Laboratory staff pipette samples of 1 to 300 µL all day and use a fresh tip for each. They need a covered rack of 96 graduated pipette tips that stands on the bench and serves hand pipettes with 1, 8 or 12 channels. They must see the liquid against the marks, and see through the closed cover how many tips are left. Nothing may touch the tips' points in storage, and nothing that touches the sample may shed or leach. Refilled racks are wiped with 70% ethanol or bleach, inside too, and autoclaved covered.

The pipette is given. Its nozzle is 4.75 mm across at the end and widens by 0.07 mm per mm (4° included). It seats 7 mm inside the tip. A sleeve round it pushes the used tip off by its upper edge. Channels are 9 mm apart.

The maker is a laboratory-plastics firm with clean rooms, a toolroom, thermoforming, welding, printing, extrusion, injection and blow moulding, and automatic assembly. It has suppliers of sheet, rubber, turned and stamped parts.

| Need | Target or limit |
|---|---|
| Volume | 500,000 filled racks a year |
| Places | 8 × 12 at 9 mm |
| Capacity below the seated nozzle | 300 µL or more |
| Marks | 10, 50, 100, 200 µL within 5%, at least 7 mm apart |
| Reach below the nozzle's end | 45 mm or more |
| Push to seal one tip | 15 N at most |
| Ejection after normal mounting | 25 N at most |
| Hard push on any row of twelve | 800 N for a second, no lasting damage |
| Bench space, covered height | 135 × 95 mm, 75 mm |
| Mass, full and covered | 150 g at most |
| Uncovering | one hand, 0.5 N at most |
| Cleaning inside | opened without tools |
| Autoclave | 121 °C, 15 minutes |

## Design

**What the bench asks of the rack**

The worst load is the hard push: 800 N / 12 = 67 N on each tip, passed down to the bench. The opposite case is an emptied rack, which is so light that a tight cover would lift it. The yearly need is 500,000 × 96 = 48 million tips, so every feature of the tip must come out of a fast mould.

**Tip: reading, sealing and hanging**

1. **Length 59 mm.** The nozzle takes 7 mm, which leaves 52 mm of reach. A shorter, wider cone would crowd the marks. The height limit caps the length at 69 mm, since floor, clearances and cover take about 6 mm.

2. **Moulded marks.** Printing would add ink and an operation to 48 million pieces. Instead the outside widens by 0.25 mm at 10.5, 23.2 and 31.6 mm from the point, and the end of the thick collar at 41.5 mm marks 200 µL. The bore is 1.6, 2.4, 3.1 and 4.2 mm at these heights. Summing the cones gives 9.9, 50.4, 100.5 and 204.9 µL, and 346 µL up to the socket's ledge.

3. **A ring seals and three pads steady.** A smooth socket touching over 7 mm is the simple choice. With 0.04 mm of press in this thick wall it needs a pressure of about 1400 MPa × 0.04/5 × 1/3.3 = 3.4 MPa on 110 mm², so a push near 90 N at friction 0.2. So the wall stands clear of the nozzle, and only a 4.76 mm ring, 6.3 mm down, seals. The nozzle is 4.80 mm there when seated. Three pads on a 5 mm circle, 2 mm down, take side loads.

4. **A ledge 1 mm past the seat.** It stops a hard push at 8 mm. The nozzle's taper gains 0.07 mm in that last millimetre, so a ring that much too wide can still reach full press.

5. **Six fins carry the tip.** Hanging it by a flange at the rim needs holes wider than the 7.3 mm collar, which leaves webs under 1.7 mm. A plain conical collar could wedge in its hole. Square fin ends, 35.5 mm from the point, cannot. They reach a 5.8 mm circle over a 4.9 mm hole. Fins 1.2 mm wide at the collar would bear on 6 × 0.45 × 0.99 = 2.7 mm², or 25 MPa at 67 N. Polypropylene (PP) yields near 30 MPa, which leaves too little to spare for local peaks. So the fins are 1.6 mm wide: 6 × 0.45 × 1.39 = 3.8 mm², or 18 MPa. A solid shoulder would bear on 7.6 mm², but adds about 0.020 g a tip, nearly a tonne of plastic a year.

**Rack: getting 800 N to the bench**

6. **Deck and walls in one shell, with a floor that comes off.** A shell without a floor leaves the points open to the bench. A tray with a drop-in deck has its joint at the top, where drips run in. A shell closed by a bottom plate has its joint at the foot and opens for washing.

7. **Deck height 39 mm.** This is the floor's top at 1.5 mm, 2 mm of clearance and 35.5 mm of tip.

8. **Ribs on posts.** The deck is 2 mm thick, with crossing ribs 1.3 mm thick and 7 mm deep between the tips. A 1.5 mm deck with 1 mm ribs would save 5 g. Spanning the 72 mm between the long walls, each of eleven ribs sees 800 × 72/8/11 = 655 N·mm even if clamped at both ends. On a section modulus of about 14 mm³ that is 47 MPa, which fails, and thin walls clamp poorly. With simple supports the stress doubles. Then even ribs 16 mm deep, which 1° of draft thins to 0.44 mm at the edge, would see about 32 MPa. Eighteen hollow posts on the bottom plate cut the span to 27 mm: 245 N·mm, or 18 MPa if the ribs share evenly. If the nearest six posts take everything, each carries 133 N on about 7 mm² of rib crossing, 19 MPa on average. With local peaks estimated at up to 31 MPa, that is still too slight. The thicker deck and ribs raise the section modulus to about 20 mm³ and the crossing to 9.4 mm², which makes 12 and 14 MPa.

9. **Four small catches hold the plate.** Screws would need tools, and welding would close the inside for good. The catches stand 0.3 mm proud of the sloping wall and have 45° backs, so they let go by hand. A notch in the back wall admits a thumbnail. The catches carry only the plate's weight, as pushes press the joint shut.

**Cover: loose on purpose**

10. **A plain lid, no hinge or latch.** The emptied rack weighs about 62 g, or 0.61 N, so a friction fit could lift it. A hinged lid would stand in the way on one side. This one weighs 18 g and slips over the top tier with about 0.3 mm a side at the tier's upper edge. It lies on a ledge 6 mm below the deck. Its height is 6 + 23.5 of tip + 1.5 clearance + 1 wall = 32 mm.

11. **Thin walls.** The tips take 96 × 0.481 = 46.2 g. The box pieces, mostly 1 to 1.5 mm thick, take 80 g. Walls 30% thicker would use up the mass limit.

**Making**

All pieces are injection moulded in PP, which stands steam at 121 °C, ethanol and bleach.

- **Tip:** clear medical PP. Mould parted at the rim, gate in the thick collar, core held in the cavity at the orifice. Every outside step faces the point, and only ring and pads strip off the core. With 32 cavities and an estimated 5 s cycle, the year takes about 2,080 hours.
- **Rack:** blue PP, straight pull, ribs two thirds of the deck's thickness. The long walls spring out to release the catches. The gate lies between the four middle holes.
- **Bottom plate:** dark PP, straight pull, posts cored from below, windows formed by blades, gate in the back edge.
- **Lid:** natural PP, 2° draft, polished tool, gate in the middle of the top.
- **Bought parts:** none; only resin and packaging.

**Assembly**

1. Press the rack over the bottom plate's lip until the four catches snap in.
2. Drop 96 tips in, point first, and check every hole.
3. Put the lid on, then label and band.

**Check against the brief**

- Yearly volume: to be tested, on the tip's cycle time.
- Places: met, 96 at 9 mm.
- Capacity: met, 346 µL even with the nozzle on the ledge.
- Marks: spacing met, closest 8.4 mm apart; volumes to be tested for moulding scatter, worst +2.5% at nominal size (200 µL).
- Reach: met, 52 mm seated and 51 mm on the ledge.
- Push to seal: to be tested; estimate 10 N.
- Ejection: missed if friction is high, and to be tested; estimate 19 N from full seating, but 29 N at high friction. In that case ring and pads must be opened before release until they grip at least a seventh less (25/29 = 0.86), which only just reaches the limit, so ejection and seal must both be tested again. How far to open them has to be found on moulded tips; the model has them not yet opened.
- 800 N push: to be tested; averages are 12 to 18 MPa. The slighter ribs and fins would miss, with local peaks estimated at up to 31 MPa, just past yield. The rib crossings gain the least section, and even there the peaks fall to 31 × 7/9.4 = 23 MPa.
- Size: met, 122 × 86 × 65 mm covered.
- Mass: met, 127 g.
- Uncovering: met, 0.18 N.
- Opening for cleaning: to be tested; estimate 20 N at the notch.
- Autoclave: to be tested for warp.
- Points untouched: met while the rack stands upright, 2 mm above the floor.
- Counting tips through the lid, seeing the liquid against the marks, purity of the sample faces, wiping: to be tested.

**Trade-offs accepted**

- Full seating takes an estimated 27 N a tip, so 324 N for twelve. Users can stop once the tips seal, at about 120 N.
- A tip driven to the ledge grips harder and takes about 41 N to eject.
- Tips may be mounted only with the bottom plate on; without its posts the deck yields under a hard push.
- Only weight holds the lid and tips, so an upturned rack empties itself.
- The foot is 86 mm wide and does not enter nests made for 85.48 mm microplates.

design.py (build123d, millimetres) builds the pieces and their assembly, and ends with product, the parts list, where each made piece names the folder of its shop programs. Its other words: bodies: what moves as one, the first standing still; joins: how the copies of a body hold; joints: a tree, each at 0 in the pose drawn; after: joints that move first; loose: taken away before the rest moves; order: each copy with the way it comes from, and how far; show: about six seconds of the product at work; carries: the load of its use; yearly: how many are made in a year; spec: the ratings, loads, sizes and flows of such a product; turn: leaves its place by turning.

FILE: design.py
"""Rack of 96 graduated pipette tips, 1-300 microlitres, with a lift-off lid."""

from math import asin, cos, degrees, radians, sin, tan

from build123d import *


COLUMNS, ROWS, PITCH = 12, 8, 9  # pitch 9, for multichannel pipettes

# Tip: heights from its point
TIP_LENGTH = 59
COLLAR_Z, ROOT_Z, FIN_Z = 41.5, 39.5, 35.5  # the smooth collar runs flush into fins, whose square ends stand on the deck
RIM_D, ROOT_D, CONE_D = 7.3, 5, 4.7  # at the rim, between the fins, and under them
FINS, FIN_WIDTH, FIN_END_D = 6, 1.6, 5.8
POINT_D, BEVEL_D, BEVEL_Z = 1.1, 1.5, 2.5
ORIFICE_D = 0.5
MARK_STEP = 0.25  # at each graduation the outside widens by this, over the same height
MARKS = [  # height, outside and bore; the bores give the volumes
    (10.5, 2.2, 1.6),  # 10 microlitres
    (23.2, 3.3, 2.4),  # 50
    (31.6, 4.2, 3.1),  # 100
    (COLLAR_Z, 6.2, 4.2),  # 200, at the collar's end
]

# Tip's socket: depths from the rim
SOCKET_D, SOCKET_TAPER = 5.2, 0.07  # tip 200, for tip cone 200
FLARE_D, FLARE_DEPTH = 5.9, 1.5  # leads the nozzle in
RELIEF = 0.2  # the wall stands back by this across, so that only ring and pads touch the nozzle
RING_DEPTH, RING_R = 6.3, 0.4  # sealing ring: its crest has the standard's bore, with 0.04 of press
PADS, PAD_DEPTH, PAD_CIRCLE, PAD_R = 3, 2, 5, 0.5  # they steady the nozzle against side loads
SEAT_DEPTH = 7  # where the end of tip cone 200 seats
STOP_DEPTH, STOP_D = SEAT_DEPTH + 1, 4.5  # a ledge ends a hard push; it lies past the seat, so that a wide ring still seals first

# Rack
RACK_LENGTH, RACK_WIDTH, CORNER_R, EDGE_R = 122, 86, 0.8, 0.4
TIERS = [(20, 2), (12, 8), (6, 1)]  # height and draft
LEDGE = 1.5
WALL, DECK, DRAFT = 1.5, 2, 1  # the deck is thicker than the walls, to carry a hard push
HOLE_D = CONE_D + 0.2
GRID_DEPTH, GRID_RIB = 7, 1.3  # ribs under the deck
CATCH_PITCH, CATCH_LENGTH, CATCH_PROUD = 90, 10, 0.35  # two inside each long wall snap into the bottom plate
CATCH_LEAD, CATCH_LAND = 1, 0.5  # heights of ramp and crest; the back slopes at 45 degrees and lets go when pulled
NOTCH_LENGTH, NOTCH_HEIGHT = 16, 1.5  # in the back wall's foot, for a thumbnail to push the plate off

# Bottom plate
FLANGE, PLATE_INSET = 1, 0.5
FLOOR, RECESS = 1, 0.5  # the floor is clear of the bench, inside a standing rim
LIP_HEIGHT, LIP_WALL, LIP_PLAY, LIP_LEAD = 5, 1.3, 0.2, 0.5  # locates in the skirt
FRAME_LENGTH, FRAME_HEIGHT, FRAME_LEAD = 16, 3.5, 15  # round each window the lip touches the skirt, so the catch engages fully
WINDOW_LENGTH, WINDOW_WIDTH = 12, 3.2  # they take the catches, and run through the floor to drain it
POSTS = (2 * PITCH, 3 * PITCH, 6, 3)  # pitches and counts; they stand on the bench and carry crossings of the deck's ribs
POST_FOOT_D, POST_TOP_D, POST_WALL = 8, 5, 1  # hollow from below

# Lid: slips over the top tier and lies on the middle one
LID_LENGTH, LID_WIDTH, LID_HEIGHT = 114, 78, 32
LID_WALL, LID_DRAFT, LID_R, LID_INNER_R = 1, 2, 1.2, 0.4
LID_X, LID_Y, LID_YAW = 52, 56, -40

RACK_HEIGHT = sum(height for height, _ in TIERS)
SKIRT_HEIGHT, SKIRT_DRAFT = TIERS[0]
SKIRT_Y = RACK_WIDTH / 2 - WALL  # inside, at the foot
LIP_LENGTH, LIP_WIDTH = (size - 2 * (WALL + LIP_PLAY) for size in (RACK_LENGTH, RACK_WIDTH))
CATCH_HEIGHT = CATCH_LEAD + CATCH_LAND + CATCH_PROUD
DECK_Z = FLANGE + RACK_HEIGHT
POST_HEIGHT = DECK_Z - DECK - GRID_DEPTH
SEAT_Z = DECK_Z - TIERS[-1][0]
TIP_Z = DECK_Z - FIN_Z
TOP_Z = TIP_Z + TIP_LENGTH
LID_TILT = degrees(asin(TOP_Z / (LID_WIDTH - LID_WALL)))
ON_BASE = (Align.CENTER, Align.CENTER, Align.MIN)


def half_section(*points):
    """Half of a round piece's section, from (diameter, height) points."""
    with BuildSketch(Plane.XZ) as section:
        Polygon(*[(d / 2, z) for d, z in points], align=None)
    return section.sketch


def tip_bore():
    socket = [(SOCKET_D + RELIEF - SOCKET_TAPER * depth, TIP_LENGTH - depth) for depth in (STOP_DEPTH, FLARE_DEPTH)]
    cone = [(ORIFICE_D, 0), *[(d, z) for z, _, d in MARKS], (STOP_D, TIP_LENGTH - STOP_DEPTH)]
    with BuildPart() as bore:
        revolve(half_section((0, 0), *cone, *socket, (FLARE_D, TIP_LENGTH), (0, TIP_LENGTH)))
        with Locations((0, 0, TIP_LENGTH - RING_DEPTH)):
            Torus((SOCKET_D - SOCKET_TAPER * RING_DEPTH) / 2 + RING_R, RING_R, mode=Mode.SUBTRACT)
        with Locations((0, 0, TIP_LENGTH - PAD_DEPTH)), PolarLocations(PAD_CIRCLE / 2 + PAD_R, PADS, start_angle=30):
            Sphere(PAD_R, mode=Mode.SUBTRACT)
    return bore.part


def make_tip():
    graduations = [(d + step, z + step) for z, d, _ in MARKS[:-1] for step in (0, MARK_STEP)]
    collar_end = (MARKS[-1][1], COLLAR_Z)
    collar = [(CONE_D, FIN_Z), (ROOT_D, ROOT_Z), collar_end, (RIM_D, TIP_LENGTH)]
    with BuildPart() as tip:
        with BuildSketch(Plane.XY.offset(COLLAR_Z)):
            with PolarLocations(0, FINS // 2, angular_range=180):
                Rectangle(RIM_D, FIN_WIDTH)
        extrude(amount=FIN_Z - COLLAR_Z, taper=DRAFT)
        revolve(half_section((0, FIN_Z), (FIN_END_D, FIN_Z), collar_end, (0, COLLAR_Z)), mode=Mode.INTERSECT)
        revolve(half_section((0, 0), (POINT_D, 0), (BEVEL_D, BEVEL_Z), *graduations, *collar, (0, TIP_LENGTH)))
        add(tip_bore(), mode=Mode.SUBTRACT)
    return tip.part


def tiers(wall=0):
    """The three tiers as a solid; with a wall, the room inside them."""
    inset, z = wall, 0
    with BuildPart() as steps:
        for height, draft in TIERS:
            start, slope = max(z - wall, 0), tan(radians(draft))
            roof = DECK if wall and z + height == RACK_HEIGHT else wall
            back = inset - (z - start) * slope
            with BuildSketch(Plane.XY.offset(start)):
                Rectangle(RACK_LENGTH - 2 * back, RACK_WIDTH - 2 * back)
            extrude(amount=z + height - roof - start, taper=draft)
            inset, z = inset + height * slope + LEDGE, z + height
        fillet([edge for edge in steps.edges() if abs(edge.tangent_at().Z) > 0.9], CORNER_R)
        fillet([edge for face in steps.faces().filter_by(Plane.XY).sort_by(Axis.Z)[1:] for edge in face.edges()], EDGE_R)
    return steps.part


def grid_rib():
    """The section of a rib, with a strip of the deck that it hangs from."""
    with BuildSketch() as rib:
        Rectangle(3 * GRID_RIB, DECK, align=(Align.CENTER, Align.MIN))
        Trapezoid(GRID_RIB, GRID_DEPTH, 90 - DRAFT, rotation=180, align=(Align.CENTER, Align.MIN))
        fillet(rib.vertices().group_by(Axis.Y)[1].sort_by(Axis.X)[1:3], EDGE_R)
    return rib.sketch


def rack_room():
    """The room inside the rack; ribs cross under the deck and make a square cell round each tip."""
    with BuildPart() as room:
        add(tiers(WALL))
        for plane, count in ((Plane.XZ, COLUMNS - 1), (Plane.YZ, ROWS - 1)):
            with BuildSketch(plane), Locations((0, RACK_HEIGHT - DECK)), GridLocations(PITCH, 0, count, 1):
                add(grid_rib())
            extrude(amount=RACK_LENGTH / 2, both=True, mode=Mode.SUBTRACT)
    return room.part


def catches():
    crest = SKIRT_Y - CATCH_PROUD
    with BuildPart() as bosses:
        with BuildSketch(Plane.YZ.offset(-CATCH_PITCH / 2), Plane.YZ.offset(CATCH_PITCH / 2)):
            Polygon((SKIRT_Y, 0), (SKIRT_Y, CATCH_HEIGHT), (crest, CATCH_LEAD + CATCH_LAND), (crest, CATCH_LEAD), align=None)
        extrude(amount=CATCH_LENGTH / 2, both=True)
        mirror(about=Plane.XZ)
    return bosses.part


def make_rack():
    with BuildPart() as rack:
        add(tiers())
        with Locations((0, 0, RACK_HEIGHT - DECK)), GridLocations(PITCH, PITCH, COLUMNS, ROWS):
            Cone(HOLE_D / 2 + DECK * tan(radians(DRAFT)), HOLE_D / 2, DECK, align=ON_BASE, mode=Mode.SUBTRACT)
        add(rack_room(), mode=Mode.SUBTRACT)
        add(catches())
        with BuildSketch(), Locations((0, SKIRT_Y)):
            Rectangle(NOTCH_LENGTH, 3 * WALL)
        extrude(amount=NOTCH_HEIGHT, taper=SKIRT_DRAFT, mode=Mode.SUBTRACT)
    return rack.part


def floor_outline():
    with BuildSketch() as outline:
        RectangleRounded(LIP_LENGTH - 2 * LIP_WALL, LIP_WIDTH - 2 * LIP_WALL, CORNER_R)
    return outline.sketch


def plate_block():
    """The bottom plate before it is hollowed from below: flange, lip, floor and posts."""
    with BuildPart() as block:
        with BuildSketch():
            RectangleRounded(RACK_LENGTH - 2 * PLATE_INSET, RACK_WIDTH - 2 * PLATE_INSET, CORNER_R)
        extrude(amount=FLANGE, taper=SKIRT_DRAFT)
        with BuildSketch(Plane.XY.offset(FLANGE)):
            RectangleRounded(LIP_LENGTH, LIP_WIDTH, CORNER_R)
        extrude(amount=LIP_HEIGHT, taper=SKIRT_DRAFT)
        chamfer(block.faces().sort_by(Axis.Z)[-1].edges(), LIP_LEAD)
        with BuildSketch(Plane.XY.offset(FLANGE)), GridLocations(CATCH_PITCH, 0, 2, 1):
            Rectangle(FRAME_LENGTH, 2 * SKIRT_Y)
        frames = extrude(amount=FRAME_HEIGHT, taper=SKIRT_DRAFT)
        extrude(frames.faces().group_by(Axis.Z)[-1], amount=LIP_HEIGHT - LIP_LEAD - FRAME_HEIGHT, taper=FRAME_LEAD)
        with BuildSketch(Plane.XY.offset(RECESS + FLOOR)):
            add(floor_outline())
        extrude(amount=LIP_HEIGHT, taper=-DRAFT, mode=Mode.SUBTRACT)
        with GridLocations(*POSTS):
            Cone(POST_FOOT_D / 2, POST_TOP_D / 2, POST_HEIGHT, align=ON_BASE)
        fillet(block.faces().filter_by(Plane.XY).group_by(Axis.Z)[2].edges(), EDGE_R)
    return block.part


def make_bottom_plate():
    with BuildPart() as plate:
        add(plate_block())
        with BuildSketch():
            add(floor_outline())
            with GridLocations(*POSTS):
                Circle(POST_FOOT_D / 2, mode=Mode.SUBTRACT)
        extrude(amount=RECESS, mode=Mode.SUBTRACT)
        with GridLocations(*POSTS):
            Cone(POST_FOOT_D / 2 - POST_WALL, POST_TOP_D / 2 - POST_WALL, POST_HEIGHT - POST_WALL, align=ON_BASE, mode=Mode.SUBTRACT)
        with BuildSketch(), GridLocations(CATCH_PITCH, LIP_WIDTH - 2 * LIP_WALL, 2, 2):
            Rectangle(WINDOW_LENGTH, WINDOW_WIDTH)
        extrude(amount=FLANGE + CATCH_HEIGHT, taper=DRAFT, mode=Mode.SUBTRACT)
    return plate.part


def lid_block(wall, radius):
    """The lid as a solid; with a wall, the room inside it."""
    with BuildPart() as block:
        with BuildSketch():
            Rectangle(LID_LENGTH - 2 * wall, LID_WIDTH - 2 * wall)
        extrude(amount=LID_HEIGHT - wall, taper=LID_DRAFT)
        fillet(block.edges().filter_by_position(Axis.Z, 1, LID_HEIGHT), radius)
    return block.part


def make_lid():
    with BuildPart() as lid:
        add(lid_block(0, LID_R))
        add(lid_block(LID_WALL, LID_INNER_R), mode=Mode.SUBTRACT)
    return lid.part


LID_LEANING = Pos(LID_X, LID_Y, 0) * Rot(0, 0, LID_YAW) * Rot(-LID_TILT, 0, 0) * Pos(0, -LID_WIDTH / 2, 0)

if __name__ == "__main__":
    tip = make_tip()
    assembly = Compound(children=[
        Location((0, 0, 0)) * make_bottom_plate(),  # Bottom plate-1
        Location((0, 0, FLANGE)) * make_rack(),  # Rack-1
        *[Location((0, 0, TIP_Z)) * place * tip for place in GridLocations(PITCH, PITCH, COLUMNS, ROWS)],  # Tip
        LID_LEANING * make_lid(),  # Lid-1
    ])

half_tilt, half_yaw = radians(LID_TILT / 2), radians(-LID_YAW / 2)
swing = Vector(sin(half_tilt) * cos(half_yaw), -sin(half_tilt) * sin(half_yaw), cos(half_tilt) * sin(half_yaw))
SWING_AXIS, SWING = swing.normalized(), 2 * degrees(asin(swing.length))
way = Vector(0, 0, SEAT_Z) - LID_LEANING.position
LID_SHUT = way.dot(SWING_AXIS) / SWING_AXIS.Z
chord = way - Vector(0, 0, LID_SHUT)
SWING_AT = LID_LEANING.position + chord / 2 + SWING_AXIS.cross(chord) / (2 * tan(radians(SWING / 2)))
LID_LIFT, TIP_LIFT = 40, 65

TIPS = [f"Tip-{n + 1}" for n in range(COLUMNS * ROWS)]
FIRST_X, FIRST_Y = -PITCH * (COLUMNS - 1) / 2, -PITCH * (ROWS - 1) / 2
TIP_GRIP = [FIRST_X, FIRST_Y - RIM_D / 2, TOP_Z - FLARE_DEPTH]
LID_GRIP = (LID_LEANING * Pos(0, -LID_WIDTH / 2, LID_HEIGHT / 2)).position

product = {
    "name": "Rack of 96 graduated pipette tips, 1-300 µL",
    "yearly": 500000,
    "pieces": {
        "Bottom plate": {"folder": "bottom_plate", "material": "PP", "finish": "#161a2e plastic"},
        "Rack": {"folder": "rack", "material": "PP", "finish": "#2f52ab plastic"},
        "Tip": {"folder": "tip", "material": "PP medical", "finish": "clear"},
        "Lid": {"folder": "lid", "material": "PP", "finish": "frosted clear"},  # natural PP, milky in itself and smooth
    },
    "bodies": {"rack": ["Bottom plate-1", "Rack-1"], "lid": ["Lid-1"], "tip": ["Tip-1"]},
    "joins": [["Bottom plate-1", "Rack-1", "snap"], *[[name, "Rack-1", "rests"] for name in TIPS[1:]]],
    "joints": [
        {"name": "lid", "type": "turn-slide", "on": "rack", "moves": "lid", "at": SWING_AT, "axis": [0, 0, 1], "about": SWING_AXIS,
         "range": {"slide": [LID_SHUT, LID_LIFT], "turn": [0, SWING]}, "after": {"lid.slide": LID_LIFT, "lid.turn": SWING}, "loose": True},
        {"name": "tip", "type": "slide", "on": "rack", "moves": "tip", "at": [FIRST_X, FIRST_Y, DECK_Z], "axis": [0, 0, 1], "range": [0, TIP_LIFT], "loose": True},
    ],
    "order": [
        {"put": ["Bottom plate-1"]},
        {"put": ["Rack-1"], "from": [0, 0, 1], "travel": 35},  # pressed down until the four catches snap in
        {"put": TIPS, "from": [0, 0, 1], "travel": 45},
        {"put": ["Lid-1"], "from": [0, 0, 1], "travel": 70},
    ],
    "show": [
        {"move": {"tip": TIP_LIFT}, "seconds": 1.2},
        {"move": {"tip": 0}, "seconds": 1},
        {"move": {"lid.slide": LID_LIFT}, "seconds": 0.8},
        {"move": {"lid.turn": SWING}, "seconds": 1.5},
        {"move": {"lid.slide": LID_SHUT}, "seconds": 1.5},
    ],
    "carries": [{"on": TIPS[3::ROWS], "newtons": 800}],  # a twelve-channel pipette pressed hard into a middle row, for a second or so
    "spec": {
        "mates": [["Tip-1", "tip 200"], ["Rack-1", "pitch 9"]],
        "wetted": ["Tip-1"],
        "meets": ["water", "ethanol", "bleach", "autoclave"],
        "range_c": [4, 121],
        "grams": 127,
        "acts": [
            {"act": "lift", "mate": "bench", "grip": "Rack-1", "at": [0, -RACK_WIDTH / 2, SKIRT_HEIGHT / 2], "by": [], "from": 0, "to": 50,
             "curve": [[0, 1.2], [50, 1.2]], "source": "worked"},  # full, with the lid on
            {"act": "plate lid off", "joint": "lid.slide", "from": LID_SHUT, "to": LID_LIFT, "grip": "Lid-1", "at": LID_GRIP, "hold": "Rack-1", "by": [["Lid-1", "Rack-1"]],
             "curve": [[LID_SHUT, 0.18], [LID_LIFT, 0.18]], "source": "worked"},
            {"act": "tip on", "mate": "tip cone 200", "from": 0, "to": SEAT_DEPTH, "grip": "Tip-1", "at": TIP_GRIP, "hold": "Rack-1", "by": ["the nozzle's taper in the sealing ring and pads"],
             "curve": [[0, 0], [5.6, 0], [6.4, 3], [SEAT_DEPTH, 27]], "source": "worked"},  # pads, then ring, up to the seat; it is tight from 10 N on
            {"act": "tip from hole", "joint": "tip", "from": 0, "to": TIP_LIFT, "grip": "Tip-1", "at": TIP_GRIP, "hold": "Rack-1", "by": [["Tip-1", "Rack-1"]],
             "curve": [[0, 0.0047], [TIP_LIFT, 0.0047]], "source": "worked"},
            {"act": "tip eject", "mate": "tip cone 200", "from": 0, "to": 4, "grip": "Tip-1", "at": TIP_GRIP, "by": ["the nozzle's taper in the sealing ring and pads"],
             "curve": [[0, 0], [0.05, 19], [0.6, 2], [1.4, 0], [4, 0]], "source": "worked"},  # from the seat; a harder push grips harder, as far as the ledge
            {"act": "refill a hole", "joint": "tip", "from": TIP_LIFT, "to": 0, "grip": "Tip-1", "at": TIP_GRIP, "hold": "Rack-1", "by": [["Tip-1", "Rack-1"]],
             "curve": [[TIP_LIFT, -0.0047], [0, -0.0047]], "source": "worked"},
            {"act": "plate lid on", "joint": "lid.slide", "from": LID_LIFT, "to": LID_SHUT, "grip": "Lid-1", "at": LID_GRIP, "hold": "Rack-1", "by": [["Lid-1", "Rack-1"]],
             "curve": [[LID_LIFT, -0.18], [LID_SHUT, -0.18]], "source": "worked"},
        ],
    },
}
